We sell building kits online, mostly as gifts, and want a wearable mechanical hand in wood that a child builds and then works with its own fingers.
It is a low-priced product, so cost counts in every part; we plan on 60,000 kits a year.

1. It straps to the back of the right hand. Each of the wearer's four fingers and the thumb moves its own digit, and letting go opens the hand. No batteries.
2. It picks up and holds light things of up to 100 g and 50 mm across.
3. It fits children from eight years: fingers about 20 mm apart and up to 13 mm thick, thumbs up to 18 mm thick, palms 65 to 80 mm wide. It must pass EN 71 for that age.
4. A child can pull with 25 N on one digit. Nothing may break.
5. As worn, it is at most 350 mm long and 200 mm wide, and weighs less than 300 g, so that a child can hold it up in play.
6. The child builds it by hand, without tools, screws or glue to spread, and can undo a mistake.
7. The kit should teach. The child must be able to see how a movement travels from its own digit to the wooden one.
8. It ships unbuilt in a box of at most 350 x 260 x 60 mm. Most of our returns are for missing or broken parts, so a gap must show before packing, and a spare must go out in a letter.
9. The maker is an ordinary toy and kit factory. It cuts, routes, moulds, prints, sews and packs, and buys in hardware, textiles, rubber, springs and turned parts.

## Design

**What one small digit has to do**

Two loads matter. The first is grip: 100 g weighs 1 N, and between two foam faces with friction of about 0.5 it needs about 1 N from each side. The second is abuse, 25 N on one loop.

**Fingers on a fan**

A flat plate on the back of the hand carries everything. Under it hang four levers with felt loops, and the wooden fingers stand out in front. A wooden finger is 23 mm wide over its tabs, but the child's fingers are 20 mm apart. Four parallel rows at 20 mm would overlap by 3 mm. Rows at 25 mm would spread the outer loops 15 mm too far. So each finger and its lever lie on a ray from a centre 345 mm behind the wrist edge, 2.7° apart. That gives 19.8 mm between lever pivots and 25 mm between knuckles.

**One strip curls two joints**

Each finger has a knuckle and a middle joint, 36.5 mm apart, and each turns 80°. A rigid coupling bar would fix the ratio between them, so the finger couldn't settle on an object. A strip for each joint would need a second lever. One PP strip, 8 x 0.5 mm, runs 6 mm under both pivots instead. It cuts the corner under a bent joint, so full curl takes about 12 + 12.5 = 25 mm. The lever turns 25° on an arm that averages about 60 mm, which gives 60 x 0.436 = 26 mm.

Rubber bands over the joints straighten the finger. The same band reaches over 45 mm at the knuckle and 36.5 mm at the middle joint, where it also lies lower. So the middle joint curls first, and the knuckle follows when that joint meets the object or its stop. The heels of the side plates stop each joint at both ends.

For 1 N at the index fingertip, the nearly straight knuckle needs 1 x 74.5 / 5.75 = 13 N in the strip, plus an estimated 8 N against its band. Early in the lever's swing, with arms of about 50 and 67 mm, that is 21 x 50 / 67 = 16 N at the loop. At rest the strip's arm is only 47 mm, so 25 N on the loop puts 25 x 67 / 47 = 36 N in the strip, or 36 / (8 x 0.5) = 9 MPa. At its eye, the lever's 3 mm hook presses with 36 / (3 x 0.5) = 24 MPa.

**Turning the thumb's sweep around**

The child's thumb sweeps level across the palm, while the wooden thumb hangs under the plate and swings forward about a level axis. A link above that axis must therefore pull backward. A crank on the thumb side of the input post would push forward and open the thumb. A crank on its inner side would pull, but its link would be about 115 mm long and cross the strap's toggles.

Two toothed sectors of module 2.2, on centres of 46.2 mm, reverse the motion one to one. They lie in plain view on the plate. A 31 mm crank on the second sector pulls a 44 mm link, and 40° of input swings the thumb 35.5°.

The thumb loop hangs about 60 mm below the plate, so its pull tips the input sector. A plastic shoe with a lobe under that sector takes the tipping, and a shoulder and a hook on the loop's cradle keep the two arms from closing on the plate. Friction stays the weak point. With the plate's lobe waxed, 14 N on the loop should give about 1.4 N at the pad. Dry, it may give only 0.2 N. Both are estimates to be tested.

**A thumb that suits the object**

Open, the thumb pad stands more than 80 mm from the index fingertip, so a 50 mm object enters easily. The thumb's tip pulls out 3 mm, turns to one of four notches 24° apart and slides home. Two O-rings hold it there by friction.

**Board, and plastic where board would rub**

Moulding the whole hand would need a cavity for each of some 40 shapes, and would hide the mechanics. Instead, 131 pieces in 40 shapes are laser cut from 3 mm MDF. Every part must then be flat, so depth comes from plates that cross. Most fixed slots are 3.2 mm wide.

Six small moulded shapes serve the levers and the thumb drive: HDPE washers, shoe and bushes, PP sleeves, and acetal caps that snap into them. The finger joints turn on their own board pins, which saves parts but may wear, so their life must be tested. Fingertips, thumb pad, liner and knuckle guard are die-cut EVA foam, the loops are die-cut felt, and the wraps that bridge the fingertips are die-cut PET film. Rubber bands, O-rings, elastic tape and a small block of wax are bought.

**Locked by rubber**

Glue can't be undone, and a press fit in MDF loosens with use. Most tabs pass through their slot and end in a neck, where a stretched band or O-ring locks them. Where a joint must stay pressed together, as between finger root and plate, an O-ring sits squeezed under the tab's head.

**On the hand**

A 3 mm foam liner lies under the plate. Two elastic tapes run from a side wall, through 18 foam slices that make a 90 mm palm pad, to toggles on the plate. A rubber band ties these to a keyhole.

**Building and mending**

There is no wiring; the strips are the only lines. The child makes up each fingertip, builds its finger from the root outward, then its lever, and then the thumb as a separate group. The thumb goes up through the plate, then levers and fingers, guard, liner, wall and strap. Then the child rubs wax on both faces of the plate's lobe. The thumb drive comes last, its sectors meshed with their engraved arrows in line. To mend a part, the builder takes off the bands, O-rings, caps or wrap that hold it.

**Check against the brief**

1. Five digits, opening on release: met in the layout. The thumb's return against friction is to be tested.
2. 100 g and 50 mm: to be tested. It depends on the wax, since the dry thumb may give only 0.2 N of the 1 N needed. So a small block of it goes into every kit, with a building step for rubbing it on both faces of the plate's lobe.
3. Fit: loops of 15 and 20 mm bore meet the finger and thumb sizes, and the finger loops sit about 20 mm apart. Palm fit and EN 71 are to be tested.
4. 25 N: to be tested. The strip's eye comes near PP's yield of about 30 MPa and must be strengthened. The board's teeth, levers and finger pins are still to be calculated. Above about 12 N the thumb's input arms are expected to bend onto the plate and rub. The grip estimate already takes 14 N, so they need more stiffness or more than 1.5 mm of clearance.
5. Size: met, at 301 mm long and about 181 mm wide over the strap's toggles with the thumb drive in mid-travel. Mass: estimated at 240 g, to be weighed.
6. No tools, screws or glue to spread: met in the building order, but whether a child can stretch the O-rings by two thirds over the tabs' heads is to be tested. Undoing: met for the banded joints. Pulling out the snapped caps, at an estimated 30 N, is to be tested, and the self-adhesive fingertip wraps must be peeled off before a finger's last two side plates come apart. They may not stick again, so spares must be added.
7. Movement in view: met. The thumb drive and the wooden fingers lie open. A closed plate would hide the levers from above, and the child would have to turn the hand over to see them, so the plate has a window of 36 x 8 mm over the front of each lever. It runs from 32 to 68 mm ahead of the lever's pivot. The lever's nose reaches 66 mm at rest and 53 mm at full pull, so it stays in view. Ribs of at least 13 mm are left between the windows; whether the plate stays strong and stiff enough must be tried in the 25 N test.
8. Box: to be tested with a packed kit; the board should nest on three press-out sheets of 305 x 225 mm. An empty place in a sheet shows a missing part, and any board spare is 3 mm thick and any moulded one under 9 mm, thin enough for a large letter. The plastic, rubber, foam, felt and film parts, the tapes and the wax have no such places, so they are counted into bags. That doesn't show a gap, so they need a tray or card with marked places.
9. Cost: not costed. Laser time is the main risk. At an estimated 35 minutes a kit, 60,000 kits take 35,000 machine hours, so the maker needs several lasers or faster ones. The kit must be costed before release, against a price the buyer has yet to name.

design.py (build123d, millimetres) builds the pieces and their assembly, and ends with product, the parts list, where each made piece names the folder of its shop programs. Its other words: bodies: what moves as one, the first standing still; joins: how the copies of a body hold; joints: a tree, each at 0 in the pose drawn; after: joints that move first; holds_by: the pair that keeps a setting, or hand, or load; stops: copies that meet at the end of a range; loops: pins that close a linkage; couples: gears, screws, belts and cables; springs: their two ends; cables: drawn only; order: each copy with the way it comes from, and how far; show: about six seconds of the product at work; stands: false if it is held, hung or bolted down; mounted: what a wall, door or bench holds; along: threaded on before the wire is fixed; slings: cloth or cord fast to two bodies; bends: pressed aside as the other moves; in_place: wound, tied or threaded where it sits; yearly: how many are made in a year; spec: the ratings, loads, sizes and flows of such a product; turn: leaves its place by turning; tools: tool points with their payload. Part 1 of 2:

FILE: design.py
"""Wearable mechanical hand: a kit of laser-cut board, held together by rubber bands and worked by the wearer's fingers."""

from math import acos, cos, degrees, pi, radians, sin, tan

from build123d import *


# Outlines are lists of corners (x, y) or (x, y, radius). Heights count from the top of the back plate.

# Stock and fits
BOARD, FIT, PLAY = 3, 0.2, 0.3
SLOT = BOARD + FIT
FELT, FOAM, LINER, FILM = 2, 6, 3, 0.5
PLATE_TOP = 128.2

# Tabs that a rubber band or an O-ring locks
BAND_THICK, GUIDE_BAND_THICK, BAND_WIDE, CORD = 1.2, 1.8, 1.5, 1.4
TAB_HEAD, TAB_ROUND = 2, 0.9
LONG_TAB, SHORT_TAB, BAR_TAB, GUIDE_TAB, GUIDE_NECK = 21, 16, 7, 5, 2.4
RING_BORE, RING_CORD = 5, 2.5  # O-ring 5 x 2.5: stretched by a fifth on its neck, and by two thirds to pass the head
RING_INSIDE, RING_THICK = 7, 2.2  # the ring as it sits
RING_TAB, RING_NECK, RING_SEAT, RING_HEAD = 10, 6.6, 1.9, 2.6
LOCK_LENGTH, LOCK_WIDTH, LOCK_ROUND = 21.5, 10, 2.8

# Fingers: they lie on rays from one centre, index finger first
FAN_RADIUS, FAN_Y, FAN_STEP = 345, 11.5, 2.7
KNUCKLE_X, KNUCKLE_Z, PROXIMAL, CURL = 187.5, -11.5, 36.5, 80
ROOT_GAP, FINGER_GAP = 9, 10
PIN_REACH, PIN_HOLE, MARK_HOLE = 9, 4.6, 2.4
SPINE_NOSE, SPINE_TAIL, ROOT_TAIL, DISTAL_NOSE = 4, 4.6, -33, 24.4
HEEL, HEEL_GAP, HEEL_RELIEF, HEEL_LAND = 5.65, 0.05, 0.45, 3
GUIDE_DROP = 6
ROOT_TAB_X, PROXIMAL_TAB_X, DISTAL_TAB_X = -21, 15.5, 13
ROOT_POST_X, PROXIMAL_POST_X, DISTAL_POST_X = -19, 20, 14
ROOT_GUIDE_X, PROXIMAL_GUIDE_X, DISTAL_GUIDE_X = -21, 13.5, 14
ROOT_RING_X, ROOT_BACK, ROOT_DEPTH = -22, -36, 7
POST_FOOT, POST_FOOT_HIGH = 18, 2.3
POST_STEM, POST_HEAD, POST_SHOULDER, POST_CHIN, POST_TOP, POST_HOLE_Z = 6, 10, 4.5, 7.7, 10, 7
POST_WINDOW = (14.5, 5)
TIP_X, TIP_Z, TIP_KINK, TIP_HALF, TIP_HIGH = 38, -7, 14, 11.9, 9.3
FINGERTIP = [(-15.5, -2, 3), (-14.5, -9, 4), (11, -10, 8), (17, -5, 3), (16.5, 6, 3), (10, 8.5, 3), (-12.3, 7.5, 3)]
TIP_TONGUE = 17  # the tip plates' tongues lie inside the foam
NAIL_THICK, NAIL_FROM, NAIL_TO = 0.2, -8, 7
NAIL_SIDE = [(NAIL_FROM, 0), (-16, -3.2, 1), (-10, -7, 2), (10.5, -7, 2), (10.5, -2.5, 1), (NAIL_TO, 0)]
TENDON_WIDE, TENDON_HEAD, TENDON_SLOPE, TENDON_BEND = 8, (13, 22.5), 32, 2
TENDON_FREE, EYE, EYE_HOLE = 25.3, 16, (9, 3.6)

# Finger levers
LEVER_X, LEVER_Z, LEVER_SWING, LEVER_GAP = 76, -14.5, 25, 3.4
LEVER_WINDOW_X, LEVER_WINDOW = 50, (36, 8, 3)  # in the back plate, so that the lever's front shows from above
CHEEK_TABS, CHEEK_TAB_HEAD = ((-8.7, 0.3), (15.8, 21.3)), 3
LEVER_CHEEK = [(-10.5, 11.5), (-8.5, 4, 3), (-8.5, -8.5, 8.4), (8.5, -8.5, 8.4), (8.5, 4, 3.5), (24.5, 2.5, 3), (24.5, 11.5)]
LEVER_HOOK = [(53.5, -18, 3), (58.9, -18, 2), (60.3, -26.5, 2.4), (66.3, -26, 3), (66.3, -13.5, 7), (55, -9.3, 12)]
LEVER_BACK = [(44, 3.5, 30), (25, 9.5, 4), (23, 11.45, 1), (4, 11.45, 2), (1, 8, 2), (-8, 8, 7.9), (-8, -8.5, 7.9), (10, -6.5, 20), (34, -10, 16)]
SHORT_SICKLE = [(42.5, -21, 14), (39.5, -33, 10), (24, -37, 10), (12.5, -37.2, 2), (18.5, -58.8, 2), (48, -50, 26), (56.3, -33, 22)]
LONG_SICKLE = [(43, -24, 16), (38, -45, 16), (23, -50.7, 2), (31, -71, 2), (51, -60, 30), (58.5, -36, 30)]
LEVER_SLOT = [(8.4, 0.8), (9.6, -1.4), (12.5, -2.2)]
SHORT_CLAMP, LONG_CLAMP = (20, -46.7, 16), (31.7, -59, 22)
LOOP_WIDE, LOOP_BORE, LOOP_FRONT, LOOP_FLAT, LOOP_FLARE, LOOP_ROUND = 26, 15, 9, 6, 30, 6
STAPLE_HEAD = 20
SLEEVE, SLEEVE_BORE, SLEEVE_LIP, SLEEVE_GROOVE, SLEEVE_DRAFT = 8, 5.5, 3.2, 0.2, 0.6  # the bore, which is wider behind a lip at each end
KEY_WIDE, KEY_REACH, KEY_LONG = 2, 4.8, 2.6  # the key at one end of a sleeve, and its notch under the cap
CAP, CAP_RIM, CAP_DOME, CAP_GROOVE = 15.5, 3, 0.9, 0.6
TONGUE_WIDE, TONGUE_GAP, TONGUE_LONG, BARB = 2.6, 3.3, 4.7, 0.35

# Thumb sectors
INPUT_X, SECTOR_Y, SECTOR_SWING = 8.4, 61, 40
MODULE, TEETH, PRESSURE_ANGLE, ADDENDUM, DEDENDUM, BACKLASH, FIRST_TOOTH = 2.2, 21, 20, 2, 2.4, 0.25, 3
THRUST, THRUST_THICK, THRUST_COLLAR = 20, 1.5, 15.6
SHOE, SHOE_LOBE, SHOE_REACH, SHOE_ANGLE = 22, 14, 18, 130
BUSH_FLANGE, BUSH_COLLAR = 1, 12.7
CROSS, CROSS_HEAD, CROSS_TURN = 13, 19, -31
HEXAGON, HEXAGON_MARK = 12.2, (5.3, -5)
CRANK, CRANK_ANGLE, CRANK_BOSS, CRANK_PIN_HEAD = 31, 39, 8.5, 12.4
WASHER, WASHER_HOLE = 16, 10.8
ARROW = [(0, 0), (-4.6, 4.2), (-4.6, 1.7), (-8, 1.7), (-8, -1.7), (-4.6, -1.7), (-4.6, -4.2)]
ARROW_TIP, TIMING_LINE, ENGRAVE_DEEP = (19, -2), (5.4, 0.45), 0.3
INPUT_ARM = [(8.3, 21.5, 2), (12.7, 36.3, 11), (-19.5, 60.5, 6.5), (-23.8, 50, 6.5), (-18.5, 10, 60), (-10.5, -19.5, 15), (21.5, -7.6, 1)]
DRIVEN_ARM = [(-21, -6.6, 1), (4.5, -15, 12.5), (29, 14), (17, 20)]
LOWER_ARM, LOWER_HUB = [(-10, 0), (8, 6.5), (20.5, 16.8, 2), (24.5, 25, 4), (-16, 59.5, 6), (-24, 51, 6)], 10.3

# Thumb cradle: x runs forward from its inner tab
CRADLE_RADIUS, CRADLE_ANGLE, CRADLE_TURN, CRADLE_TABS = 33, 84, -40, (-26, 0)
CRADLE_DOWEL_X, CRADLE_DOWEL = 17.5, 4.5
CRADLE_STEP, LOWER_ARM_TILT = 1.5, 4
PEG_X, PEG_Z, PEG, PEG_HOOK, PEG_BARB, PEG_RELIEF = 14, -54.5, 7, 4.5, 0.7, 2
REST_X, REST_LENGTH, REST_HIGH = 17.5, 25, 14
CRADLE = [(-32, 0, 1), (-17, PEG_Z - REST_HIGH, 9), (REST_X, PEG_Z - REST_HIGH), (REST_X, PEG_Z), (-7, PEG_Z, 3), (-10, -26, 3), (22, -13, 3), (22, 0, 1)]
KEEPER = 16
THUMB_LOOP_BORE, THUMB_LOOP_FLAT, THUMB_LOOP_FLARE, THUMB_LOOP_WIDE, THUMB_LOOP_GAP = 20, 9, 45, 30, 0.8
THUMB_LOOP_END = [(0, -THUMB_LOOP_WIDE / 2), (-11, -THUMB_LOOP_WIDE / 2, 10), (-9.5, 2, 3), (-13, 5, 4.5), (-12, THUMB_LOOP_WIDE / 2, 4.5), (0, THUMB_LOOP_WIDE / 2)]
SPARE_HOLE, SPARE_HOLE_AT = 5, (-6.8, 9.5)

# Link
LINK_BOSS, LINK_WIDE, LINK_END, LINK_TURN = 9, 12, 35, 2.5
BLADE_BACK, BLADE_HIGH = 11.5, 6
BLADE_LEG, BLADE_JAW, JAW_REACH, BLADE_TILT = 16, 2.3, 2.5, 15
BLADE_NOTCH, BLADE_NOTCH_X, BLADE_NOTCH_PITCH, BLADE_NOTCHES = 3, 15.3, 5, 4
BLADE_EYE, EYE_RISE = 6.8, 1.7

# Thumb: x runs forward from its pivot, in the plane that it swings in
THUMB_X, THUMB_Y, THUMB_Z, THUMB_TURN, THUMB_SWING = 109.4, 66.2, -21, -27, 35.5
SPINDLE_X, SPINDLE_Z, ARM_EYE = 10.5, 33, 7.2
ARM_SLOT, ARM_SLOT_WIDE = (-16.5, 18.1), 4
BRACKET_TABS = (-18.5, 14.2)
BRACKET = [(-25, 18), (-25, 13.6, 1), (-19, 13.6, 1), (-19, 9, 1.2), (-22, 9, 1.2), (-22, 11.2, 0.6), (-25, 11.2, 1), (-25, 5, 2),
           (-5, -10, 9), (9, -10, 9), (21, 12, 4), (21, 18)]
GUSSET_X, GUSSET_LAP, GUSSET_WAIST, GUSSET_END = -10.5, 12.5, 7, 2
THUMB_HOOK = (-20.5, 9.75)
THUMB_ARM_BACK = [(13, 0, 40), (12, 21, 12), (16, 29), (4, 35), (0.5, 26, 20), (-8.5, 12, 20), (-11, -49, 6), (2, -60, 8)]
THUMB_CHEEK_BACK = [(21, -45, 20), (18, -20, 60), (11, 10, 9), (-10, 10, 9), (-11, -49, 6), (2, -60, 8)]
BAR_X, BAR_Z, BAR_HIGH, BAR_SEAT = -5.5, -45, 10, 2
WRIST_X, WRIST_Z, WRIST_ANGLE = 7, -58, 28
CHEEK_RIM, CHEEK_NOTCH, ARM_RIM, ARM_NOTCH, NOTCH_STEP, NOTCHES, RIM_ARC = 16.5, 14, 11.8, 9.5, 24, 4, (-82, 26)
TIP_PULL, TIP_TURN, CHEEK_HORN = 3, 90, 18.5
PAWL_NOSE, STRAP_WIDE, STRAP_END, STRAP_SLOT, STRAP_SPARE = 2.6, 8.5, 41.5, 15, 14
WRIST_PIN, WRIST_HOLE, WRIST_PIN_REACH, TIP_RING_X = 4, 5.3, 16.5, 30.5
WRIST_BAR_HIGH, TIP_TAIL = 8, (6, 5)  # the window in the wrist bar, and the tip's tail that slides in it
HEAD_WIDE, HEAD_BAND_X, HEAD_END = 28, 48, 53
HEAD_WINDOW = [(38.5, 0, 0.8), (46, -3.5, 0.8), (46, 3.5, 0.8)]
PAD_FROM, PAD_TO, PAD_WIDE, PAD_LOBE, PAD_CLEFT = 41, 56.5, 30, 7.5, 2.2

# Back plate and side wall
PLATE_SIDE, PLATE_FRONT, FRONT_ARC = -50.5, 181.3, (-6.9, 4)
WRIST_NOTCHES, WRIST_NOTCH = ((1.8, 36.4), (4.3, -40)), 10.6
WRIST_TONGUE, WRIST_TONGUE_LONG, WRIST_BARB, WRIST_BARB_LONG = 3, 6.2, 5.4, 1.6
INPUT_LOBE, DRIVEN_LOBE, GUIDE_SLOT = 45.5, 24, (27, 37.5, 36, 28.5, 93)  # the slot's closed end is slanted to meet the cradle's shoulder flat
PLATE_THUMB_SIDE = [(76.5, 71.5, 1), (90, 81.3), (104.5, 93.3, 11), (135.2, 79, 11), (135.2, 48.5, 3)]
PLATE_WRIST = [(-15, 100.2), (-19.3, 99, 3), (-19.3, 94, 1), (-16.8, 93.3), (-16.3, 89.7), (-22.2, 87.6, 1.5), (-17, 74, 1.5), (-10.8, 75.2), (-10.8, 72.4),
               (-12.8, 71, 1), (-4.2, 49, 8), (-3.5, 41.7, 1)]
TAIL_NOTCHES, TAIL_NOTCH = ((-19, 88.3), (-15, 75)), 2.2
KEYHOLE_X, KEYHOLE_Y, KEYHOLE = 28.8, 7, 14.6
KEYHOLE_TONGUE = [(-1.7, 8), (-1.7, 3.6, 0.4), (-3, 3.6, 0.7), (-3, 1.3, 0.9), (3, 1.3, 0.9), (3, 3.6, 0.7), (1.7, 3.6, 0.4), (1.7, 8)]
WALL = [(0, 6, 2), (16.5, -51, 5), (41.5, -51, 9), (66, -8.5, 9), (113, -8, 2), (113, 6, 2)]
WALL_TABS, WALL_DOWEL = ((5, 19.5), (39, 46)), (81.3, 102)

# Liner, knuckle guard and palm strap
LINER_PEGS, LINER_PEG_HEAD = ((80.5, 49.5, 2), (80.3, -44, -3.5)), 24
LINER_OUTLINE = [(1.8, 48, 3), (14, 51, 6), (19.3, 58.5, 2), (51.5, 58, 3), (51.5, 50.5, 1), (58, 50.5, 1), (58, 57, 2), (95, 56.5, 4), (95, 43, 4), (56.4, 42.5, 1),
                 (56.4, -38.2, 1), (95, -39.3, 4), (95, -50.3, 4), (4.3, -50.3, 1)]
LINER_TAB, LINER_CURL, LINER_SLOT_END, LINER_TAB_END, LINER_HOLE, LINER_HOLE_AT = 10, 90, 0.1, 4.5, 7, (46, -40)
GUARD_X, GUARD_FROM, GUARD_TO, GUARD_DEPTH, GUARD_TABS, GUARD_NOTCH, GUARD_HEAD = 59.6, -37.5, 42, 20, ((-23.5, -11.5), (14.3, 26.3)), 2.5, 4.5
TAPE_X, TAPE_PITCH, TAPE_WIDE, TAPE_THICK, TAPE_Z, TAPE_RISE, TAPE_CROSS = 28.2, 9.6, 6, 0.8, -41.5, 39.6, 53
TOGGLE_LONG, TOGGLE_HIGH, TOGGLE_HOLE, TOGGLE_Y = 7, 5.4, 2.4, 35
SLICES, SLICE_THICK, SLICE_LONG, SLICE_HIGH, SLICE_SLOT = 18, 5, 26, 13, 3


def polar(radius, angle, x=0, y=0):
    return (x + radius * cos(radians(angle)), y + radius * sin(radians(angle)))


def arc_corners(radius, start, end, x=0, y=0):
    """Three corners that give an arc about (x, y)."""
    return [polar(radius, start, x, y), (*polar(radius / cos(radians(end - start) / 2), (start + end) / 2, x, y), radius), polar(radius, end, x, y)]


def rounded(points, radii):
    """A closed wire through points, each corner rounded as far as its sides allow."""
    count = len(points)
    sides = [points[(i + 1) % count] - points[i] for i in range(count)]
    halves = [radians(sides[i - 1].get_angle(sides[i])) / 2 for i in range(count)]
    wanted = [r * tan(h) for r, h in zip(radii, halves)]
    room = [min(1, sides[i].length / (wanted[i] + wanted[(i + 1) % count] or 1e-9)) for i in range(count)]
    backs = [wanted[i] * min(room[i - 1], room[i]) for i in range(count)]
    edges = []
    for i, point in enumerate(points):
        before, after = sides[i - 1].normalized(), sides[i].normalized()
        if backs[i] > 1e-6:
            edges.append(Edge.make_tangent_arc(point - before * backs[i], before, point + after * backs[i]))
        if sides[i].length - backs[i] - backs[(i + 1) % count] > 1e-6:
            edges.append(Edge.make_line(point + after * backs[i], point + sides[i] - after * backs[(i + 1) % count]))
    return Wire(edges)


class Outline(BaseSketchObject):
    """A face inside a list of corners."""

    def __init__(self, corners, rotation=0, mode=Mode.ADD):
        face = Face(rounded([Vector(c[0], c[1]) for c in corners], [c[2] if len(c) > 2 else 0 for c in corners]))
        super().__init__(face if face.normal_at().Z > 0 else -face, rotation, None, mode)


class Tab(Outline):
    """A tab along +y that passes through grip; behind its head is a neck for a band. Some end in two ears."""

    def __init__(self, length, grip, rotation=0, neck=None, seat=BAND_WIDE, head=TAB_HEAD, ears=False):
        x, waist, top = length / 2, (neck or length - 2 * BAND_THICK) / 2, grip + seat + head
        half = [(x, -0.5), (x, grip), (waist, grip), (waist, grip + seat), (x, grip + seat), (x, top, head - 0.5)]
        half += [(BOARD / 2, top, head - 0.5), (BOARD / 2, grip + seat, 0.4)] * ears
        super().__init__(half + [(-c[0], *c[1:]) for c in reversed(half)], rotation)


class RingTab(Tab):
    """A tab with a neck for an O-ring, which its head presses onto the board."""

    def __init__(self, grip, rotation=0, seat=RING_SEAT):
        super().__init__(RING_TAB, grip, rotation, RING_NECK, seat, RING_HEAD)


class HookTab(Outline):
    """A tab from x = start to end, notched at one end (way -1 or 1) for a band that it shares with another."""

    def __init__(self, start, end, way, grip, head, notch=BAND_THICK, rotation=0):
        plain, hooked = (start, end)[::way]
        waist, chin, top = hooked - way * notch, grip + BAND_WIDE, grip + BAND_WIDE + head
        super().__init__([(plain, -0.5), (hooked, -0.5), (hooked, grip), (waist, grip), (waist, chin), (hooked, chin), (hooked, top, 1.5), (plain, top, 1.5)], rotation)


class Strip(BaseSketchObject):
    """The section of a bent strip that starts along heading at start. Its run holds lengths and bends (angle to the left, inner radius)."""

    def __init__(self, run, thickness, start=(0, 0), heading=0, mode=Mode.ADD):
        point, way, rails = Vector(*start), Vector(*polar(1, heading)), ([], [])
        for step in run:
            left = way.rotate(Axis.Z, 90)
            if isinstance(step, tuple):
                angle, radius = step
                axis = Axis(point + left * (radius + thickness / 2) * (1 if angle > 0 else -1), (0, 0, 1))
                move = lambda p, share: axis.position + (p - axis.position).rotate(Axis.Z, angle * share)
                way = way.rotate(Axis.Z, angle)
            else:
                move = lambda p, share: p + way * step * share
            for rail, side in zip(rails, (1, -1)):
                edge = [move(point + left * side * thickness / 2, share) for share in (0, 0.5, 1)]
                rail.append(Edge.make_three_point_arc(*edge) if isinstance(step, tuple) else Edge.make_line(edge[0], edge[2]))
            point = move(point, 1)
        ends = [Edge.make_line(rails[0][i] @ t, rails[1][i] @ t) for i, t in ((0, 0), (-1, 1))]
        face = Face(Wire([ends[0], *rails[0], ends[1], *reversed(rails[1])]))
        super().__init__(face if face.normal_at().Z > 0 else -face, 0, None, mode)


class SleeveHole(BaseSketchObject):
    """The hole for a sleeve, with a notch along +x for its key."""

    def __init__(self, rotation=0):
        with BuildSketch(mode=Mode.PRIVATE) as hole:
            Circle((SLEEVE + FIT) / 2)
            Rectangle(KEY_REACH + FIT, KEY_WIDE + FIT, align=(Align.MIN, Align.CENTER))
        super().__init__(hole.face(), rotation, None, Mode.SUBTRACT)


def loop_run(flat, gap, flare, bore):
    """Felt folded round a finger: two flats a gap apart, which flare out into a round loop."""
    middle, bend = (bore + FELT) / 2, 1.5 * FELT
    slant = (middle * cos(radians(flare)) - (gap + FELT) / 2 - bend * (1 - cos(radians(flare)))) / sin(radians(flare))
    return [flat, (-flare, FELT), slant, (180 + 2 * flare, bore / 2), slant, (-flare, FELT), flat]


def tooth(angle):
    """The corners of one involute tooth with a round tip and root, anticlockwise."""
    pitch = MODULE * TEETH / 2
    base = pitch * cos(radians(PRESSURE_ANGLE))
    involute = lambda r: tan(acos(min(1, base / r))) - acos(min(1, base / r))
    half = lambda r, crown: degrees(((pi * MODULE - BACKLASH) / 4 + crown) / pitch + involute(pitch) - involute(r))
    flank = [(pitch - DEDENDUM, 0, 1), (pitch, 0.1, 6), (pitch + ADDENDUM, 0.05, 1)]
    return [(*polar(r, angle + side * half(r, crown)), rounding) for side in (-1, 1) for r, crown, rounding in flank[::-side]]


# Sizes that follow from those above
HALF = BOARD / 2
TOOTH_STEP = 360 / TEETH
SECTOR_CENTRES = MODULE * TEETH
DRIVEN_X = INPUT_X + SECTOR_CENTRES
SECTOR_TOP = THRUST_THICK + BOARD
COLLAR = SLOT / 2  # two collars meet inside a board and keep their flanges off it
THRUST_HOLE, PIVOT_HOLE = THRUST_COLLAR + PLAY, BUSH_COLLAR + PLAY
BUSHED = SLOT + 2 * BUSH_FLANGE
LOWER_ARM_BOTTOM = -SLOT - THRUST_THICK - BOARD
CROSS_GRIP = SECTOR_TOP - LOWER_ARM_BOTTOM
LINK_Z = SECTOR_TOP + BOARD + BUSHED / 2
CRANK_GRIP = 3 * BOARD + BUSHED
THUMB_GAP = 2 * BOARD + BUSHED
ARM_Y = THUMB_GAP / 2 + BOARD + HALF
THUMB_SIDE = THUMB_GAP / 2 + 2 * BOARD
LEVER_SIDE = LEVER_GAP / 2 + BOARD
LEVER_SLEEVE, SPINDLE = 2 * LEVER_SIDE + FIT, 2 * THUMB_SIDE + FIT
TENDON_Z = -GUIDE_DROP + FILM / 2
TENDON_KNEE = ROOT_GUIDE_X - LOCK_WIDTH / 2
TAPES = (TAPE_X - TAPE_PITCH / 2, TAPE_X + TAPE_PITCH / 2)
WALL_FACE = PLATE_SIDE - BOARD
WALL_TOGGLE_Y = WALL_FACE - TAPE_THICK - TOGGLE_HIGH / 2
TOGGLE_Z = TAPE_THICK + TOGGLE_HIGH / 2
FINGER_LOOP_RUN = loop_run(LOOP_FRONT + LOOP_FLAT, BOARD, LOOP_FLARE, LOOP_BORE)
THUMB_LOOP_BACK = -min(c[0] for c in THUMB_LOOP_END)
THUMB_LOOP_RUN = loop_run(THUMB_LOOP_BACK + THUMB_LOOP_FLAT, THUMB_LOOP_GAP, THUMB_LOOP_FLARE, THUMB_LOOP_BORE)
KEEPER_Z = PEG_Z + 2 * FELT + THUMB_LOOP_GAP

# Places, measured from the top of the back plate
UPRIGHT, ACROSS = Rot(90, 0, 0), Location(Plane.YZ)
RAYS = [Pos(-FAN_RADIUS, FAN_Y) * Rot(0, 0, FAN_STEP * (1 - i)) * Pos(FAN_RADIUS, 0) for i in range(4)]
TIP = Pos(TIP_X, TIP_Z) * Rot(0, 0, -TIP_KINK)
CRADLE_PLAN = Pos(*polar(CRADLE_RADIUS, CRADLE_ANGLE)) * Rot(0, 0, CRADLE_TURN)
CRANK_PLAN = Pos(*polar(CRANK, CRANK_ANGLE)) * Rot(0, 0, CRANK_ANGLE)
THUMB_PLAN = Pos(THUMB_X, THUMB_Y) * Rot(0, 0, THUMB_TURN)
WRIST = Pos(WRIST_X, WRIST_Z) * Rot(0, 0, WRIST_ANGLE - 90)
PIN_AT = (Pos(DRIVEN_X, SECTOR_Y) * CRANK_PLAN).position
PIN_BY_THUMB = (THUMB_PLAN.inverse() * Pos(PIN_AT)).position
LINK_LENGTH, BLADE_EYE_Z = (SPINDLE_X - PIN_BY_THUMB.X) / cos(radians(LINK_TURN)), THUMB_Z + SPINDLE_Z - LINK_Z


# ---------------------------------------------------------------- frame

def make_back_plate():
    heel_corner, crown, thumb_corner = arc_corners(FAN_RADIUS + PLATE_FRONT, *FRONT_ARC, -FAN_RADIUS, FAN_Y)
    (rear_x, rear_y), (heel_x, heel_y) = WRIST_NOTCHES
    notch = WRIST_NOTCH / 2
    with BuildPart() as plate:
        with BuildSketch():
            Outline([(-1, PLATE_SIDE, 1), (WALL_DOWEL[1] + 12, PLATE_SIDE), (*heel_corner, 4), crown, (*thumb_corner, 4),
                     *reversed(PLATE_THUMB_SIDE), (DRIVEN_X, SECTOR_Y), *arc_corners(INPUT_LOBE, 30, 118, INPUT_X, SECTOR_Y), *PLATE_WRIST,
                     (rear_x, rear_y + notch), (rear_x, rear_y - notch), (-3, rear_y - notch, 1), (-0.5, heel_y + notch, 1),
                     (heel_x, heel_y + notch), (heel_x, heel_y - notch), (-0.5, heel_y - notch, 1)])
            with Locations((DRIVEN_X, SECTOR_Y)):
                Circle(DRIVEN_LOBE)
            # Barbed tongues that the liner's tabs hook on
            for x, y in WRIST_NOTCHES:
                with Locations((x, y)):
                    Rectangle(2 * WRIST_TONGUE_LONG, WRIST_TONGUE)
                with Locations((x - WRIST_TONGUE_LONG, y)):
                    Outline([(0, -WRIST_BARB / 2, 0.4), (0, WRIST_BARB / 2, 0.4), (-WRIST_BARB_LONG, WRIST_TONGUE / 2, 1), (-WRIST_BARB_LONG, -WRIST_TONGUE / 2, 1)])
            # Tabs for the side wall
            with Locations((0, PLATE_SIDE)):
                for (start, end), way in zip(WALL_TABS, (1, -1)):
                    HookTab(-end, -start, way, BOARD, TAB_HEAD, rotation=180)
            with Locations((sum(WALL_DOWEL) / 2, PLATE_SIDE)):
                Rectangle(WALL_DOWEL[1] - WALL_DOWEL[0], 2 * BOARD)
            with Locations(*[Pos(p) * Rot(0, 0, 20) for p in TAIL_NOTCHES]):
                Rectangle(TAIL_NOTCH, TAIL_NOTCH, mode=Mode.SUBTRACT)
            # Finger roots and lever brackets
            for ray in RAYS:
                with Locations(*[ray * Pos(KNUCKLE_X + ROOT_RING_X, side * (ROOT_GAP + BOARD) / 2) for side in (1, -1)]):
                    Rectangle(RING_TAB + FIT, SLOT, mode=Mode.SUBTRACT)
                with Locations(ray * Pos(KNUCKLE_X + ROOT_POST_X, 0)):
                    Rectangle(*POST_WINDOW, mode=Mode.SUBTRACT)
                with Locations(ray * Pos(LEVER_X + LEVER_WINDOW_X, 0)):
                    RectangleRounded(*LEVER_WINDOW, mode=Mode.SUBTRACT)
                for start, end in CHEEK_TABS:
                    with Locations(*[ray * Pos(LEVER_X + (start + end) / 2, side * (LEVER_GAP + BOARD) / 2) for side in (1, -1)]):
                        Rectangle(end - start + FIT, SLOT, mode=Mode.SUBTRACT)
            # Thumb: posts, the cradle's guide slot, arms and bracket
            inner, outer, inner_end, outer_end, opened = GUIDE_SLOT
            with Locations((INPUT_X, SECTOR_Y)):
                Circle(THRUST_HOLE / 2, mode=Mode.SUBTRACT)
                Outline(arc_corners(inner, opened, inner_end) + arc_corners(outer, outer_end, opened), mode=Mode.SUBTRACT)
            with Locations((DRIVEN_X, SECTOR_Y)):
                for turn in (0, 90):
                    Rectangle(CROSS + FIT, SLOT, rotation=turn, mode=Mode.SUBTRACT)
            with Locations(*[THUMB_PLAN * Pos(sum(ARM_SLOT) / 2, side * ARM_Y) for side in (1, -1)]):
                Rectangle(ARM_SLOT[1] - ARM_SLOT[0], ARM_SLOT_WIDE, mode=Mode.SUBTRACT)
            with Locations(*[THUMB_PLAN * Pos(x, 0) for x in BRACKET_TABS]):
                Rectangle(RING_TAB + FIT, SLOT, mode=Mode.SUBTRACT)
            # Liner, guard and strap
            with Locations(*[Pos(x, y) * Rot(0, 0, turn) for x, y, turn in LINER_PEGS]):
                Rectangle(LONG_TAB + FIT, SLOT, mode=Mode.SUBTRACT)
            for start, end in GUARD_TABS:
                with Locations((GUARD_X, (start + end) / 2)):
                    Rectangle(FOAM + FIT, end - start + FIT, mode=Mode.SUBTRACT)
            with Locations((TAPE_X, TAPE_CROSS + 0.8)):
                RectangleRounded(TAPE_PITCH + TAPE_WIDE + 1, BOARD + 1, 0.5, mode=Mode.SUBTRACT)
            with Locations((KEYHOLE_X, KEYHOLE_Y)):
                Circle(KEYHOLE / 2, mode=Mode.SUBTRACT)
                Outline(KEYHOLE_TONGUE)
        extrude(amount=HALF, both=True)
    return plate.part


def make_side_wall():
    with BuildPart() as wall:
        with BuildSketch():
            Outline(WALL)
            for start, end in (*WALL_TABS, WALL_DOWEL):
                with Locations(((start + end) / 2, -HALF)):
                    Rectangle(end - start + FIT, SLOT, mode=Mode.SUBTRACT)
            with Locations((TAPE_X, TAPE_Z)):
                RectangleRounded(TAPE_PITCH + TAPE_WIDE + 1, BOARD, 0.5, mode=Mode.SUBTRACT)
        extrude(amount=HALF, both=True)
    return wall.part


def liner_plan():
    """The liner's flat part, which ends at the wrist where its two tabs curl up."""
    (rear_x, rear_y), (heel_x, heel_y) = WRIST_NOTCHES
    clear = LINER_TAB / 2 + BOARD
    with BuildSketch() as plan:
        Outline([*LINER_OUTLINE, (heel_x, heel_y + clear, 1), (-1.5, heel_y + clear, 1.5), (-3.8, rear_y - clear, 1.5), (rear_x, rear_y - clear, 1)])
        with Locations(*[Pos(x, y) * Rot(0, 0, turn) for x, y, turn in LINER_PEGS]):
            RectangleRounded(LONG_TAB + FIT, SLOT, 0.5, mode=Mode.SUBTRACT)
        with Locations(*[(x, TAPE_CROSS) for x in TAPES]):
            RectangleRounded(TAPE_WIDE + 0.4, BOARD, 1, mode=Mode.SUBTRACT)
        with Locations(LINER_HOLE_AT):
            Circle(LINER_HOLE / 2, mode=Mode.SUBTRACT)
    return plan.sketch


def make_liner():
    """Its two slotted tabs are bent up and hooked on the plate's tongues."""
    plan = liner_plan()
    with BuildPart() as liner:
        extrude(plan, amount=LINER / 2, both=True)
        for x, y in WRIST_NOTCHES:
            for end, wide, mode in ((LINER_TAB_END, LINER_TAB, Mode.ADD), (LINER_SLOT_END, WRIST_TONGUE + FIT, Mode.SUBTRACT)):
                with BuildSketch(Plane.XZ.offset(-y)):
                    Strip([(-LINER_CURL, LINER), end], LINER, (x, 0), 180)
                extrude(amount=wide / 2, both=True, mode=mode)
    return liner.part


def make_liner_peg():
    with BuildPart() as peg:
        with BuildSketch():
            Outline([(-LINER_PEG_HEAD / 2, 0), (-LINER_PEG_HEAD / 2, -BOARD, 2.5), (LINER_PEG_HEAD / 2, -BOARD, 2.5), (LINER_PEG_HEAD / 2, 0)])
            Tab(LONG_TAB, LINER + BOARD, head=BOARD)
        extrude(amount=HALF, both=True)
    return peg.part


def make_knuckle_guard():
    with BuildPart() as guard:
        with BuildSketch():
            Outline([(GUARD_FROM, 0, 1), (GUARD_FROM, -GUARD_DEPTH, 7), (GUARD_TO, -GUARD_DEPTH, 7), (GUARD_TO, 0, 1)])
            for (start, end), way in zip(GUARD_TABS, (-1, 1)):
                HookTab(start, end, way, BOARD, GUARD_HEAD, GUARD_NOTCH)
        extrude(amount=FOAM / 2, both=True)
    return guard.part


def make_palm_slice():
    with BuildPart() as piece:
        with BuildSketch():
            RectangleRounded(SLICE_LONG, SLICE_HIGH, 4.5)
            RectangleRounded(TAPE_PITCH + TAPE_WIDE + 0.4, SLICE_SLOT, 0.5, mode=Mode.SUBTRACT)
        extrude(amount=SLICE_THICK / 2, both=True)
    return piece.part


def make_toggle():
    with BuildPart() as toggle:
        with BuildSketch():
            RectangleRounded(TOGGLE_LONG, TOGGLE_HIGH, 2)
            Circle(TOGGLE_HOLE / 2, mode=Mode.SUBTRACT)
        extrude(amount=HALF, both=True)
    return toggle.part


def make_tape():
    """Elastic tape from the side wall, across the palm and over the plate, with a sewn loop at each end."""
    rise, bend, crest = 74, 4, 0.3
    slant = (TAPE_CROSS - TAPE_RISE - bend - TAPE_THICK / 2) / cos(radians(rise))
    upright = -TAPE_Z - bend - slant * sin(radians(rise)) - crest - TAPE_THICK / 2
    run = [TAPE_RISE - WALL_FACE + TAPE_THICK / 2, (rise, bend), slant, (90 - rise, bend), upright, (90, crest), TAPE_CROSS - crest - TAPE_THICK / 2 - TOGGLE_Y]
    with BuildPart() as tape:
        with BuildSketch():
            Strip(run, TAPE_THICK, (WALL_FACE - TAPE_THICK / 2, TAPE_Z))
            with Locations((TOGGLE_Y, TOGGLE_Z), Pos(WALL_TOGGLE_Y, TAPE_Z) * Rot(0, 0, 90)):
                RectangleRounded(TOGGLE_LONG + 2 * TAPE_THICK, TOGGLE_HIGH + 2 * TAPE_THICK, 2 + TAPE_THICK)
                RectangleRounded(TOGGLE_LONG, TOGGLE_HIGH, 2, mode=Mode.SUBTRACT)
        extrude(amount=TAPE_WIDE / 2, both=True)
    return tape.part


# ---------------------------------------------------------------- fingers

def heel(end):
    """The corners round a pivot: an upright land stops the finger straight, a slanted one stops it curled, and between them the heel is relieved."""
    low, step = HEEL - HEEL_RELIEF, HEEL_LAND - 1
    curled = lambda x, y: tuple(Vector(x, y).rotate(Axis.Z, CURL))[:2]
    return [(-HEEL, HEEL_LAND), (-low, step), (-low, -low * tan(radians(CURL / 2)), low), curled(-low, -step), curled(-HEEL, -HEEL_LAND),
            (end, -(HEEL + end * cos(radians(CURL))) / sin(radians(CURL)), 0.5)]


def guide_notch(x, depth):
    reach = (LOCK_WIDTH + FIT) / 2
    return [(x - reach, -GUIDE_DROP), (x + reach, -GUIDE_DROP), (x + reach, -depth, 0.5)]


def make_root_cheek():
    top, front = -KNUCKLE_Z - BOARD, -HEEL - HEEL_GAP
    with BuildPart() as cheek:
        with BuildSketch():
            Outline([(ROOT_BACK, top, 0.5), (ROOT_BACK, -ROOT_DEPTH, 1.5), (ROOT_GUIDE_X - (LOCK_WIDTH + FIT) / 2, -ROOT_DEPTH, 0.5),
                     *guide_notch(ROOT_GUIDE_X, ROOT_DEPTH), (front, -ROOT_DEPTH, 1.5), (front, top, 0.5)])
            with Locations((ROOT_RING_X, top)):
                RingTab(BOARD)
            with Locations((ROOT_GUIDE_X, -GUIDE_DROP)):
                Tab(GUIDE_TAB, BOARD, 180, GUIDE_NECK)
            with Locations((ROOT_TAB_X, 0)):
                Rectangle(LONG_TAB + FIT, SLOT, mode=Mode.SUBTRACT)
        extrude(amount=HALF, both=True)
    return cheek.part


def make_proximal_side():
    front = PROXIMAL - HEEL - HEEL_GAP
    with BuildPart() as side:
        with BuildSketch():
            Outline([*heel(PROXIMAL_GUIDE_X - (LOCK_WIDTH + FIT) / 2), *guide_notch(PROXIMAL_GUIDE_X, 8.5), (28, -7.5, 3), (front, -5, 1.5), (front, 6.5, 1),
                     (2.5, 6.5, 6), (-2.5, 11.5, 2), (-HEEL, 9.5, 2)])
            with Locations((PROXIMAL_GUIDE_X, -GUIDE_DROP)):
                Tab(GUIDE_TAB, BOARD, 180, GUIDE_NECK)
            Circle(PIN_HOLE / 2, mode=Mode.SUBTRACT)
            with Locations((-2.1, 6.5)):
                Circle(MARK_HOLE / 2, mode=Mode.SUBTRACT)
            with Locations((PROXIMAL_TAB_X, 0)):
                Rectangle(LONG_TAB + FIT, SLOT, mode=Mode.SUBTRACT)
        extrude(amount=HALF, both=True)
    return side.part


def make_distal_side():
    seat = FILM - GUIDE_DROP
    tip = [(*tuple((TIP * Pos(x, y)).position)[:2], r) for x, y, r in ((-TIP_HALF, 0, 1), (TIP_HALF, 0, 1), (TIP_HALF + 0.5, TIP_HIGH, 4), (-TIP_HALF, TIP_HIGH, 15))]
    with BuildPart() as side:
        with BuildSketch():
            Outline([*heel(6.8), (7.3, seat), (23, seat, 1), *tip, (-HEEL, 7, 1.5)])
            with Locations((DISTAL_GUIDE_X, seat)):
                Tab(GUIDE_TAB, FILM + BOARD, 180, GUIDE_NECK)
            with Locations(TIP):
                Tab(SHORT_TAB, BOARD, 180)
            Circle(PIN_HOLE / 2, mode=Mode.SUBTRACT)
            with Locations((3.6, 3.9)):
                Circle(MARK_HOLE / 2, mode=Mode.SUBTRACT)
            with Locations((DISTAL_TAB_X, 0)):
                Rectangle(SHORT_TAB + FIT, SLOT, mode=Mode.SUBTRACT)
        extrude(amount=HALF, both=True)
    return side.part


def spine(start, end, gap, tab, tab_x, post_x, pin_x=None):
    """The plate between a segment's sides; at pin_x it carries the pins that the next segment turns on."""
    with BuildSketch() as plan:
        with Locations(((start + end) / 2, 0)):
            Rectangle(end - start, gap)
        for side, turn in ((1, 0), (-1, 180)):
            with Locations((tab_x, side * gap / 2)):
                Tab(tab, BOARD, turn, ears=True)
        if pin_x is not None:
            with Locations(((end + pin_x + SPINE_NOSE) / 2, 0)):
                Rectangle(pin_x + SPINE_NOSE - end, FINGER_GAP - 2 * PLAY)
            with Locations((pin_x, 0)):
                RectangleRounded(BOARD, 2 * PIN_REACH, 1)
        with Locations((post_x, 0)):
            Rectangle(SHORT_TAB + FIT, SLOT, mode=Mode.SUBTRACT)
    return plan.sketch


def make_root_spine():
    plan = spine(ROOT_TAIL, -HEEL, ROOT_GAP, LONG_TAB, ROOT_TAB_X, ROOT_POST_X, 0)
    with BuildPart() as piece:
        extrude(plan, amount=HALF, both=True)
    return piece.part


def make_proximal_spine():
    plan = spine(SPINE_TAIL, PROXIMAL - HEEL - PLAY, FINGER_GAP, LONG_TAB, PROXIMAL_TAB_X, PROXIMAL_POST_X, PROXIMAL)
    with BuildPart() as piece:
        extrude(plan, amount=HALF, both=True)
    return piece.part


def make_distal_spine():
    plan = spine(SPINE_TAIL, DISTAL_NOSE, FINGER_GAP, SHORT_TAB, DISTAL_TAB_X, DISTAL_POST_X)
    with BuildPart() as piece:
        extrude(plan, amount=HALF, both=True)
    return piece.part


def make_band_post():
    with BuildPart() as post:
        with BuildSketch():
            with Locations((0, -HALF - POST_FOOT_HIGH / 2)):
                RectangleRounded(POST_FOOT, POST_FOOT_HIGH, 0.4)
            with Locations((0, -HALF)):
                Tab(SHORT_TAB, BOARD, head=POST_SHOULDER - HALF - BAND_WIDE)
            with Locations((0, POST_CHIN / 2)):
                Rectangle(POST_STEM, POST_CHIN)
            with Locations((0, (POST_CHIN + POST_TOP) / 2)):
                RectangleRounded(POST_HEAD, POST_TOP - POST_CHIN, TAB_ROUND)
            with Locations((0, POST_HOLE_Z)):
                Circle(MARK_HOLE / 2, mode=Mode.SUBTRACT)
        extrude(amount=HALF, both=True)
    return post.part


def make_lock_plate():
    """The slot's waist fits a staple and backs the band; its wider ends take a pair of guide tabs."""
    end = (SHORT_TAB - ROOT_GAP) / 2 + FIT
    with BuildPart() as lock:
        with BuildSketch():
            RectangleRounded(LOCK_LENGTH, LOCK_WIDTH, LOCK_ROUND)
            Rectangle(SHORT_TAB + FIT, SLOT, mode=Mode.SUBTRACT)
            with GridLocations(SHORT_TAB + FIT - end, 0, 2, 1):
                Rectangle(end, GUIDE_TAB + FIT, mode=Mode.SUBTRACT)
        extrude(amount=HALF, both=True)
    return lock.part


def make_tip_plate():
    """Its tongue reaches to the middle of the fingertip's foam, and its shoulders keep the foam there."""
    middle, side = (FINGER_GAP + BOARD) / 2, LOCK_LENGTH / 2
    with BuildPart() as plate:
        with BuildSketch():
            Outline([(-side, FOAM / 2 - middle, 0.5), (side, FOAM / 2 - middle, 0.5), (side, LOCK_WIDTH / 2, LOCK_ROUND), (-side, LOCK_WIDTH / 2, LOCK_ROUND)])
            RectangleRounded(TIP_TONGUE, middle - FIT / 2, 1, align=(Align.CENTER, Align.MAX))
            Rectangle(SHORT_TAB + FIT, SLOT, mode=Mode.SUBTRACT)
        extrude(amount=HALF, both=True)
    return plate.part


def make_fingertip():
    with BuildPart() as pad:
        with BuildSketch():
            Outline(FINGERTIP)
            with Locations((0, -HALF)):
                Rectangle(TIP_TONGUE, BOARD, mode=Mode.SUBTRACT)
        extrude(amount=FOAM / 2, both=True)
    return pad.part


def make_nail():
    """Film wrapped over the fingertip and stuck to both sides; its origin is on the sides' top edges."""
    inside = FINGER_GAP + 2 * BOARD
    with BuildPart() as nail:
        with BuildSketch(Plane.YZ.offset(NAIL_FROM)):
            Strip([1, (-90, NAIL_THICK), inside - 2 * NAIL_THICK, (-90, NAIL_THICK), 1], NAIL_THICK, (-(inside + NAIL_THICK) / 2, -1), 90)
        extrude(amount=NAIL_TO - NAIL_FROM)
        with BuildSketch(*[Plane.XZ.offset(side * (inside + NAIL_THICK) / 2) for side in (1, -1)]):
            Outline([(NAIL_FROM, 0), *[(c[0], c[1] - 1, *c[2:]) for c in NAIL_SIDE], (NAIL_TO, 0)])
        extrude(amount=NAIL_THICK / 2, both=True)
    return nail.part

def tendon_head():
    """The straight part of the tendon, with the broad end that goes over the outer guide's two tabs."""
    x = PROXIMAL + DISTAL_GUIDE_X
    with BuildSketch() as plan:
        with Locations(((TENDON_KNEE + x) / 2, 0)):
            Rectangle(x - TENDON_KNEE, TENDON_WIDE)
        with Locations((x, 0)):
            RectangleRounded(*TENDON_HEAD, 2)
            with GridLocations(0, FINGER_GAP + BOARD, 1, 2):
                Rectangle(GUIDE_TAB + FIT, SLOT, mode=Mode.SUBTRACT)
    return plan.sketch


def tendon_eye():
    """The free span from the root guide, along -x, to the eye for the lever's hook."""
    with BuildSketch() as plan:
        with Locations((-TENDON_FREE / 2, 0)):
            Rectangle(TENDON_FREE, TENDON_WIDE)
        with Locations((-TENDON_FREE, 0)):
            Circle(EYE / 2)
            RectangleRounded(*EYE_HOLE, 0.3, mode=Mode.SUBTRACT)
    return plan.sketch


def make_tendon():
    head, eye, knee = tendon_head(), tendon_eye(), TENDON_BEND + FILM / 2
    span = Pos(TENDON_KNEE, 0, -knee) * Rot(0, -TENDON_SLOPE, 0) * Pos(0, 0, knee)
    with BuildPart() as tendon:
        extrude(head, amount=FILM / 2, both=True)
        with BuildSketch(Plane.XZ):
            Strip([1, (TENDON_SLOPE, TENDON_BEND), 1], FILM, (TENDON_KNEE + 1, 0), 180)
        extrude(amount=TENDON_WIDE / 2, both=True)
        extrude(span * eye, amount=FILM / 2, both=True)
    return tendon.part


# ---------------------------------------------------------------- levers

def make_lever_cheek():
    with BuildPart() as cheek:
        with BuildSketch():
            Outline(LEVER_CHEEK)
            with Locations((0, -LEVER_Z - BOARD)):
                for (start, end), way in zip(CHEEK_TABS, (-1, 1)):
                    HookTab(start, end, way, BOARD, CHEEK_TAB_HEAD)
            SleeveHole()
        extrude(amount=HALF, both=True)
    return cheek.part


def lever(sickle, clamp):
    """A sickle with a hook for the tendon, a long hump that rests on the back plate and never leaves the cheeks, and a slot for the loop's staple."""
    x, y, tilt = clamp
    with BuildPart() as piece:
        with BuildSketch():
            Outline(LEVER_HOOK + LEVER_BACK + sickle)
            Circle(SLEEVE / 2 + FIT, mode=Mode.SUBTRACT)
            SlotArc(Edge.make_three_point_arc(*LEVER_SLOT), BOARD, mode=Mode.SUBTRACT)
            with Locations((x, y)):
                Rectangle(SLOT, SHORT_TAB + FIT, rotation=tilt, mode=Mode.SUBTRACT)
        extrude(amount=HALF, both=True)
    return piece.part


def make_long_lever():
    return lever(LONG_SICKLE, LONG_CLAMP)


def make_short_lever():
    return lever(SHORT_SICKLE, SHORT_CLAMP)


def make_loop_staple():
    with BuildPart() as staple:
        with BuildSketch():
            Outline([(-STAPLE_HEAD / 2, 0), (-STAPLE_HEAD / 2, -BOARD, 2), (STAPLE_HEAD / 2, -BOARD, 2), (STAPLE_HEAD / 2, 0)])
            Tab(SHORT_TAB, 2 * FELT + 2 * BOARD, ears=True)
        extrude(amount=HALF, both=True)
    return staple.part


def make_finger_loop():
    with BuildPart() as loop:
        with BuildSketch():
            Strip(FINGER_LOOP_RUN, FELT, (-LOOP_FRONT, -(BOARD + FELT) / 2))
        extrude(amount=LOOP_WIDE / 2, both=True)
        fillet(loop.edges().filter_by(Axis.Y).group_by(Axis.X)[0], LOOP_ROUND)
        with BuildSketch(Plane.XZ):
            Rectangle(SLOT, SHORT_TAB + FIT)
        extrude(amount=BOARD + FELT, both=True, mode=Mode.SUBTRACT)
    return loop.part


def sleeve(length):
    """A tube whose bore widens all round behind each end, so that a cap snaps in at any angle. Its key keeps it from turning in its holes."""
    bore, end, lip = SLEEVE_BORE / 2, length / 2, length / 2 - SLEEVE_LIP
    draft = tan(radians(SLEEVE_DRAFT))
    half = [(bore + SLEEVE_GROOVE, lip - SLEEVE_GROOVE), (bore, lip), (bore + SLEEVE_LIP * draft, end - PLAY), (bore + PLAY, end), (SLEEVE / 2 - PLAY, end), (SLEEVE / 2, end - PLAY)]
    with BuildPart() as tube:
        with BuildSketch(Plane.XZ):
            Outline([(bore + SLEEVE_GROOVE - lip * draft, 0), *half, *[(r, -z) for r, z in reversed(half)]])
        revolve(axis=Axis.Z)
        with BuildSketch(Plane.XZ):
            Outline([(SLEEVE / 2 - PLAY, -end), (KEY_REACH, -end, PLAY), (KEY_REACH, KEY_LONG - end, PLAY), (SLEEVE / 2 - PLAY, KEY_LONG - end)])
        extrude(amount=KEY_WIDE / 2, both=True)
    return tube.part


def make_lever_sleeve():
    return sleeve(LEVER_SLEEVE)


def make_spindle():
    return sleeve(SPINDLE)


def make_cap():
    """A domed button with a groove round its rim. Its two tongues snap behind a sleeve's lip and stay sprung against the bore.
    The barbs' backs slope at 45 degrees, so that about 30 N pulls it out again."""
    rim, shank, lip = CAP / 2, SLEEVE_BORE / 2 - 0.05, CAP_RIM / 3
    with BuildPart() as cap:
        with BuildSketch(Plane.XZ):
            Outline([(0, 0), (shank, 0), (shank, -SLEEVE_LIP), (shank + BARB, -SLEEVE_LIP - BARB), (shank + BARB, -SLEEVE_LIP - BARB - 0.15), (shank - 0.15, -TONGUE_LONG), (0, -TONGUE_LONG)])
        revolve(axis=Axis.Z)
        with BuildSketch():
            with GridLocations(TONGUE_GAP + SLEEVE, 0, 2, 1):
                Rectangle(SLEEVE, TONGUE_WIDE)
        extrude(amount=-TONGUE_LONG, mode=Mode.INTERSECT)
        with BuildSketch(Plane.XZ):
            Outline([(0, 0), (SLEEVE / 2, 0), (rim, 0.1, 0.4), (rim, lip, 0.3), (rim - CAP_GROOVE, 1.5 * lip, 0.4),
                     (rim, 2 * lip, 0.3), (rim, CAP_RIM, 0.6), (rim / 2, CAP_RIM + CAP_DOME - 0.1, 14), (0, CAP_RIM + CAP_DOME)])
        revolve(axis=Axis.Z)
    return cap.part


# ---------------------------------------------------------------- thumb drive

def cross_post(lap_from_head):
    """One half of a cross post; the two halves lap into each other."""
    top = CROSS_GRIP + BAND_WIDE + RING_HEAD
    middle = (top - BOARD) / 2
    with BuildPart() as post:
        with BuildSketch():
            with Locations((0, -HALF)):
                RectangleRounded(CROSS_HEAD, BOARD, 0.5)
            Tab(CROSS, CROSS_GRIP, neck=CROSS - 2 * GUIDE_BAND_THICK, head=RING_HEAD)
            with Locations((0, middle)):
                Rectangle(SLOT, top, align=(Align.CENTER, Align.MAX if lap_from_head else Align.MIN), mode=Mode.SUBTRACT)
        extrude(amount=HALF, both=True)
    return post.part


def make_post_fork():
    return cross_post(False)


def make_post_rider():
    return cross_post(True)


def timing_arrow(way):
    """The engraved arrow and line that point at the other sector: the teeth are meshed with both in line."""
    with BuildSketch(Plane.XY.offset(HALF)) as arrow:
        with Locations((way * ARROW_TIP[0], ARROW_TIP[1])):
            Outline(ARROW, rotation=90 - 90 * way)
        with Locations((way * (ARROW_TIP[0] + TIMING_LINE[0] / 2 - 0.5), ARROW_TIP[1])):
            Rectangle(TIMING_LINE[0] + 1, TIMING_LINE[1])
    return arrow.sketch


def make_input_sector():
    arrow, stop = timing_arrow(1), SECTOR_CENTRES / 2 - 0.02
    teeth = [corner for k in range(4) for corner in tooth(FIRST_TOOTH + k * TOOTH_STEP)]
    with BuildPart() as sector:
        with BuildSketch():
            Outline([*INPUT_ARM, (stop, -6.6, 0.5), (stop, -4.3, 0.5), tooth(FIRST_TOOTH - TOOTH_STEP)[-1], *teeth])
            for turn in (0, 90):
                Rectangle(CROSS + FIT, SLOT, rotation=CROSS_TURN + turn, mode=Mode.SUBTRACT)
            with Locations(*[CRADLE_PLAN * Pos(x, 0) for x in CRADLE_TABS]):
                Rectangle(RING_TAB + FIT, SLOT, mode=Mode.SUBTRACT)
        extrude(amount=HALF, both=True)
        extrude(arrow, amount=-ENGRAVE_DEEP, mode=Mode.SUBTRACT)
    return sector.part


def make_driven_sector():
    arrow, stop = timing_arrow(-1), 0.02 - SECTOR_CENTRES / 2
    teeth = [corner for k in (3.5, 2.5, 1.5, 0.5, -0.5) for corner in tooth(180 - FIRST_TOOTH - k * TOOTH_STEP)]
    with BuildPart() as sector:
        with BuildSketch():
            Outline([*DRIVEN_ARM, *arc_corners(DRIVEN_LOBE, 56, 108), *teeth[1:-2], (stop, -4.1), (stop, -6, 0.5)])
            with Locations(CRANK_PLAN):
                Circle(CRANK_BOSS)
                Rectangle(RING_TAB + FIT, SLOT, mode=Mode.SUBTRACT)
            Circle(THRUST_HOLE / 2, mode=Mode.SUBTRACT)
        extrude(amount=HALF, both=True)
        extrude(arrow, amount=-ENGRAVE_DEEP, mode=Mode.SUBTRACT)
    return sector.part


def make_hexagon():
    with BuildPart() as keeper:
        with BuildSketch():
            Outline([(*polar(HEXAGON, 60 * k), 2) for k in range(6)])
            for turn in (0, 90):
                Rectangle(CROSS + FIT, SLOT, rotation=turn, mode=Mode.SUBTRACT)
            with Locations(HEXAGON_MARK):
                Circle(BOARD / 2, mode=Mode.SUBTRACT)
        extrude(amount=HALF, both=True)
    return keeper.part


def collared(flange, thickness, collar, key, turns):
    """A slick flange with a collar under it, keyed on a post by one slot or two. A board turns on two of them, and no board rubs on another."""
    with BuildPart() as bush:
        extrude(flange, amount=thickness)
        with BuildSketch():
            Circle(collar / 2)
        extrude(amount=-COLLAR)
        chamfer(bush.edges().sort_by(Axis.Z)[0], FIT)
        with BuildSketch():
            for turn in turns:
                Rectangle(key + FIT, SLOT, rotation=turn)
        extrude(amount=BOARD, both=True, mode=Mode.SUBTRACT)
    return bush.part


def make_thrust_washer():
    return collared(Circle(THRUST / 2), THRUST_THICK, THRUST_COLLAR, CROSS, (0, 90))


def make_sector_shoe():
    """A thrust washer with a lobe on the side that the thumb's pull tips down."""
    with BuildSketch() as flange:
        Circle(SHOE / 2)
        SlotCenterPoint(polar(SHOE_REACH / 2, SHOE_ANGLE), polar(SHOE_REACH, SHOE_ANGLE), SHOE_LOBE)
    return collared(flange.sketch, THRUST_THICK, THRUST_COLLAR, CROSS, (CROSS_TURN, CROSS_TURN + 90))


def make_pivot_bush():
    return collared(Circle(WASHER / 2), BUSH_FLANGE, BUSH_COLLAR, RING_TAB, (0,))


def make_lower_arm():
    outer, inner = CRADLE_TABS
    with BuildPart() as arm:
        with BuildSketch():
            Outline(LOWER_ARM)
            Circle(LOWER_HUB)
            for turn in (0, 90):
                Rectangle(CROSS + FIT, SLOT, rotation=CROSS_TURN + turn, mode=Mode.SUBTRACT)
            # The arm goes over the tabs a step back, slides into the outer one's hook and drops onto the dowel, which locks it
            for x, spare in ((outer + CRADLE_STEP, 0), (inner, 2 * CRADLE_STEP)):
                with Locations(CRADLE_PLAN * Pos(x - (RING_TAB + FIT) / 2, 0)):
                    Rectangle(RING_TAB + 2 * PLAY + spare, SLOT, align=(Align.MIN, Align.CENTER), mode=Mode.SUBTRACT)
            with Locations(CRADLE_PLAN * Pos(CRADLE_DOWEL_X, 0)):
                Rectangle(CRADLE_DOWEL + FIT, SLOT, mode=Mode.SUBTRACT)
        extrude(amount=HALF, both=True)
    return arm.part


def make_cradle():
    outer, inner = CRADLE_TABS
    back, front, chin = -PEG / 2, PEG / 2, KEEPER_Z + FOAM - PEG_Z
    with BuildPart() as cradle:
        with BuildSketch():
            Outline(CRADLE)
            # These two rings are not pressed, which would draw the arms onto the plate
            with Locations(*[(x, 0) for x in CRADLE_TABS]):
                RingTab(CROSS_GRIP, seat=RING_THICK)
            # A shoulder carries the input sector and a hook holds the lower arm down, so that the thumb's pull can't close them on the plate
            with Locations((inner + RING_TAB / 2, 0)):
                Rectangle(CRADLE_STEP, CROSS_GRIP - BOARD, align=Align.MIN)
            with Locations((outer - RING_TAB / 2 + CRADLE_STEP, SLOT)):
                Rectangle(2 * CRADLE_STEP, SLOT + PLAY, align=Align.MAX, mode=Mode.SUBTRACT)
            with Locations((CRADLE_DOWEL_X, 0)):
                Rectangle(CRADLE_DOWEL, 2 * BOARD)
            with Locations((REST_X, PEG_Z - REST_HIGH / 2)):
                RingTab(BOARD, -90)
            # The peg that the thumb loop and its foam keeper go over; its hook points against the pull, and its root is relieved
            with Locations((PEG_X, PEG_Z)):
                Outline([(back, 0), (front, 0), (front, chin), (front + PEG_BARB, chin, 0.3), (front - 1, chin + PEG_HOOK, 3), (back - PEG_HOOK, chin + PEG_HOOK - 1, 2),
                         (back - PEG_HOOK, chin, 0.8), (back, chin, 1)])
            with Locations((PEG_X + back - PEG_RELIEF, PEG_Z)):
                Circle(PEG_RELIEF, mode=Mode.SUBTRACT)
        extrude(amount=HALF, both=True)
    return cradle.part


def make_loop_rest():
    with BuildPart() as rest:
        with BuildSketch():
            Outline([(-REST_LENGTH / 2, 0, 1), (-REST_LENGTH / 2, -REST_HIGH, 5), (REST_LENGTH / 2, -REST_HIGH, 5), (REST_LENGTH / 2, 0, 1)])
            with Locations((0, -REST_HIGH / 2)):
                Rectangle(SLOT, RING_TAB + FIT, mode=Mode.SUBTRACT)
        extrude(amount=HALF, both=True)
    return rest.part


def thumb_loop_plan(length):
    """One end of the thumb loop as far as x = length, with the hole for the peg and a spare one."""
    with BuildSketch() as plan:
        Outline([*THUMB_LOOP_END, (length, THUMB_LOOP_WIDE / 2), (length, -THUMB_LOOP_WIDE / 2)])
        Rectangle(PEG + FIT, SLOT, mode=Mode.SUBTRACT)
        with Locations(SPARE_HOLE_AT):
            Circle(SPARE_HOLE / 2, mode=Mode.SUBTRACT)
    return plan.sketch


def make_thumb_loop():
    plan = thumb_loop_plan(2 * THUMB_LOOP_BORE)
    with BuildPart() as loop:
        with BuildSketch(Plane.XZ):
            Strip(THUMB_LOOP_RUN, FELT, (-THUMB_LOOP_BACK, -(THUMB_LOOP_GAP + FELT) / 2))
        extrude(amount=THUMB_LOOP_WIDE, both=True)
        extrude(plan, amount=THUMB_LOOP_BORE, both=True, mode=Mode.INTERSECT)
        # One more spare hole, in the middle of the lower slant
        with Locations(Pos(THUMB_LOOP_FLAT, SPARE_HOLE_AT[1], -THUMB_LOOP_GAP / 2 - 2 * FELT) * Rot(0, THUMB_LOOP_FLARE, 0) * Pos(THUMB_LOOP_RUN[2] / 2, 0, 1.5 * FELT)):
            Cylinder(SPARE_HOLE / 2, 2 * FELT, mode=Mode.SUBTRACT)
    return loop.part


def make_loop_keeper():
    with BuildPart() as keeper:
        with BuildSketch():
            RectangleRounded(KEEPER, KEEPER, 4)
            Rectangle(PEG, BOARD, mode=Mode.SUBTRACT)
        extrude(amount=FOAM / 2, both=True)
    return keeper.part


def make_crank_pin():
    with BuildPart() as pin:
        with BuildSketch():
            with Locations((0, -HALF)):
                RectangleRounded(CRANK_PIN_HEAD, BOARD, 0.4)
            RingTab(CRANK_GRIP)
        extrude(amount=HALF, both=True)
    return pin.part


def make_washer():
    with BuildPart() as washer:
        with BuildSketch():
            Circle(WASHER / 2)
            Circle(WASHER_HOLE / 2, mode=Mode.SUBTRACT)
        extrude(amount=HALF, both=True)
    return washer.part


def make_crank_washer():
    with BuildPart() as washer:
        with BuildSketch():
            Circle(WASHER / 2)
            Rectangle(RING_TAB + FIT, SLOT, mode=Mode.SUBTRACT)
        extrude(amount=HALF, both=True)
    return washer.part


def make_link():
    with BuildPart() as link:
        with BuildSketch():
            Circle(LINK_BOSS)
            with Locations((LINK_END / 2, 0)):
                RectangleRounded(LINK_END, LINK_WIDE, 1.5)
            fillet(vertices().filter_by_position(Axis.X, LINK_BOSS / 2, LINK_BOSS), LINK_BOSS)
            Circle(PIVOT_HOLE / 2, mode=Mode.SUBTRACT)
            with Locations((BLADE_BACK + BLADE_LEG / 2, 0)):
                Rectangle(BLADE_LEG, SLOT, mode=Mode.SUBTRACT)
        extrude(amount=HALF, both=True)
    return link.part
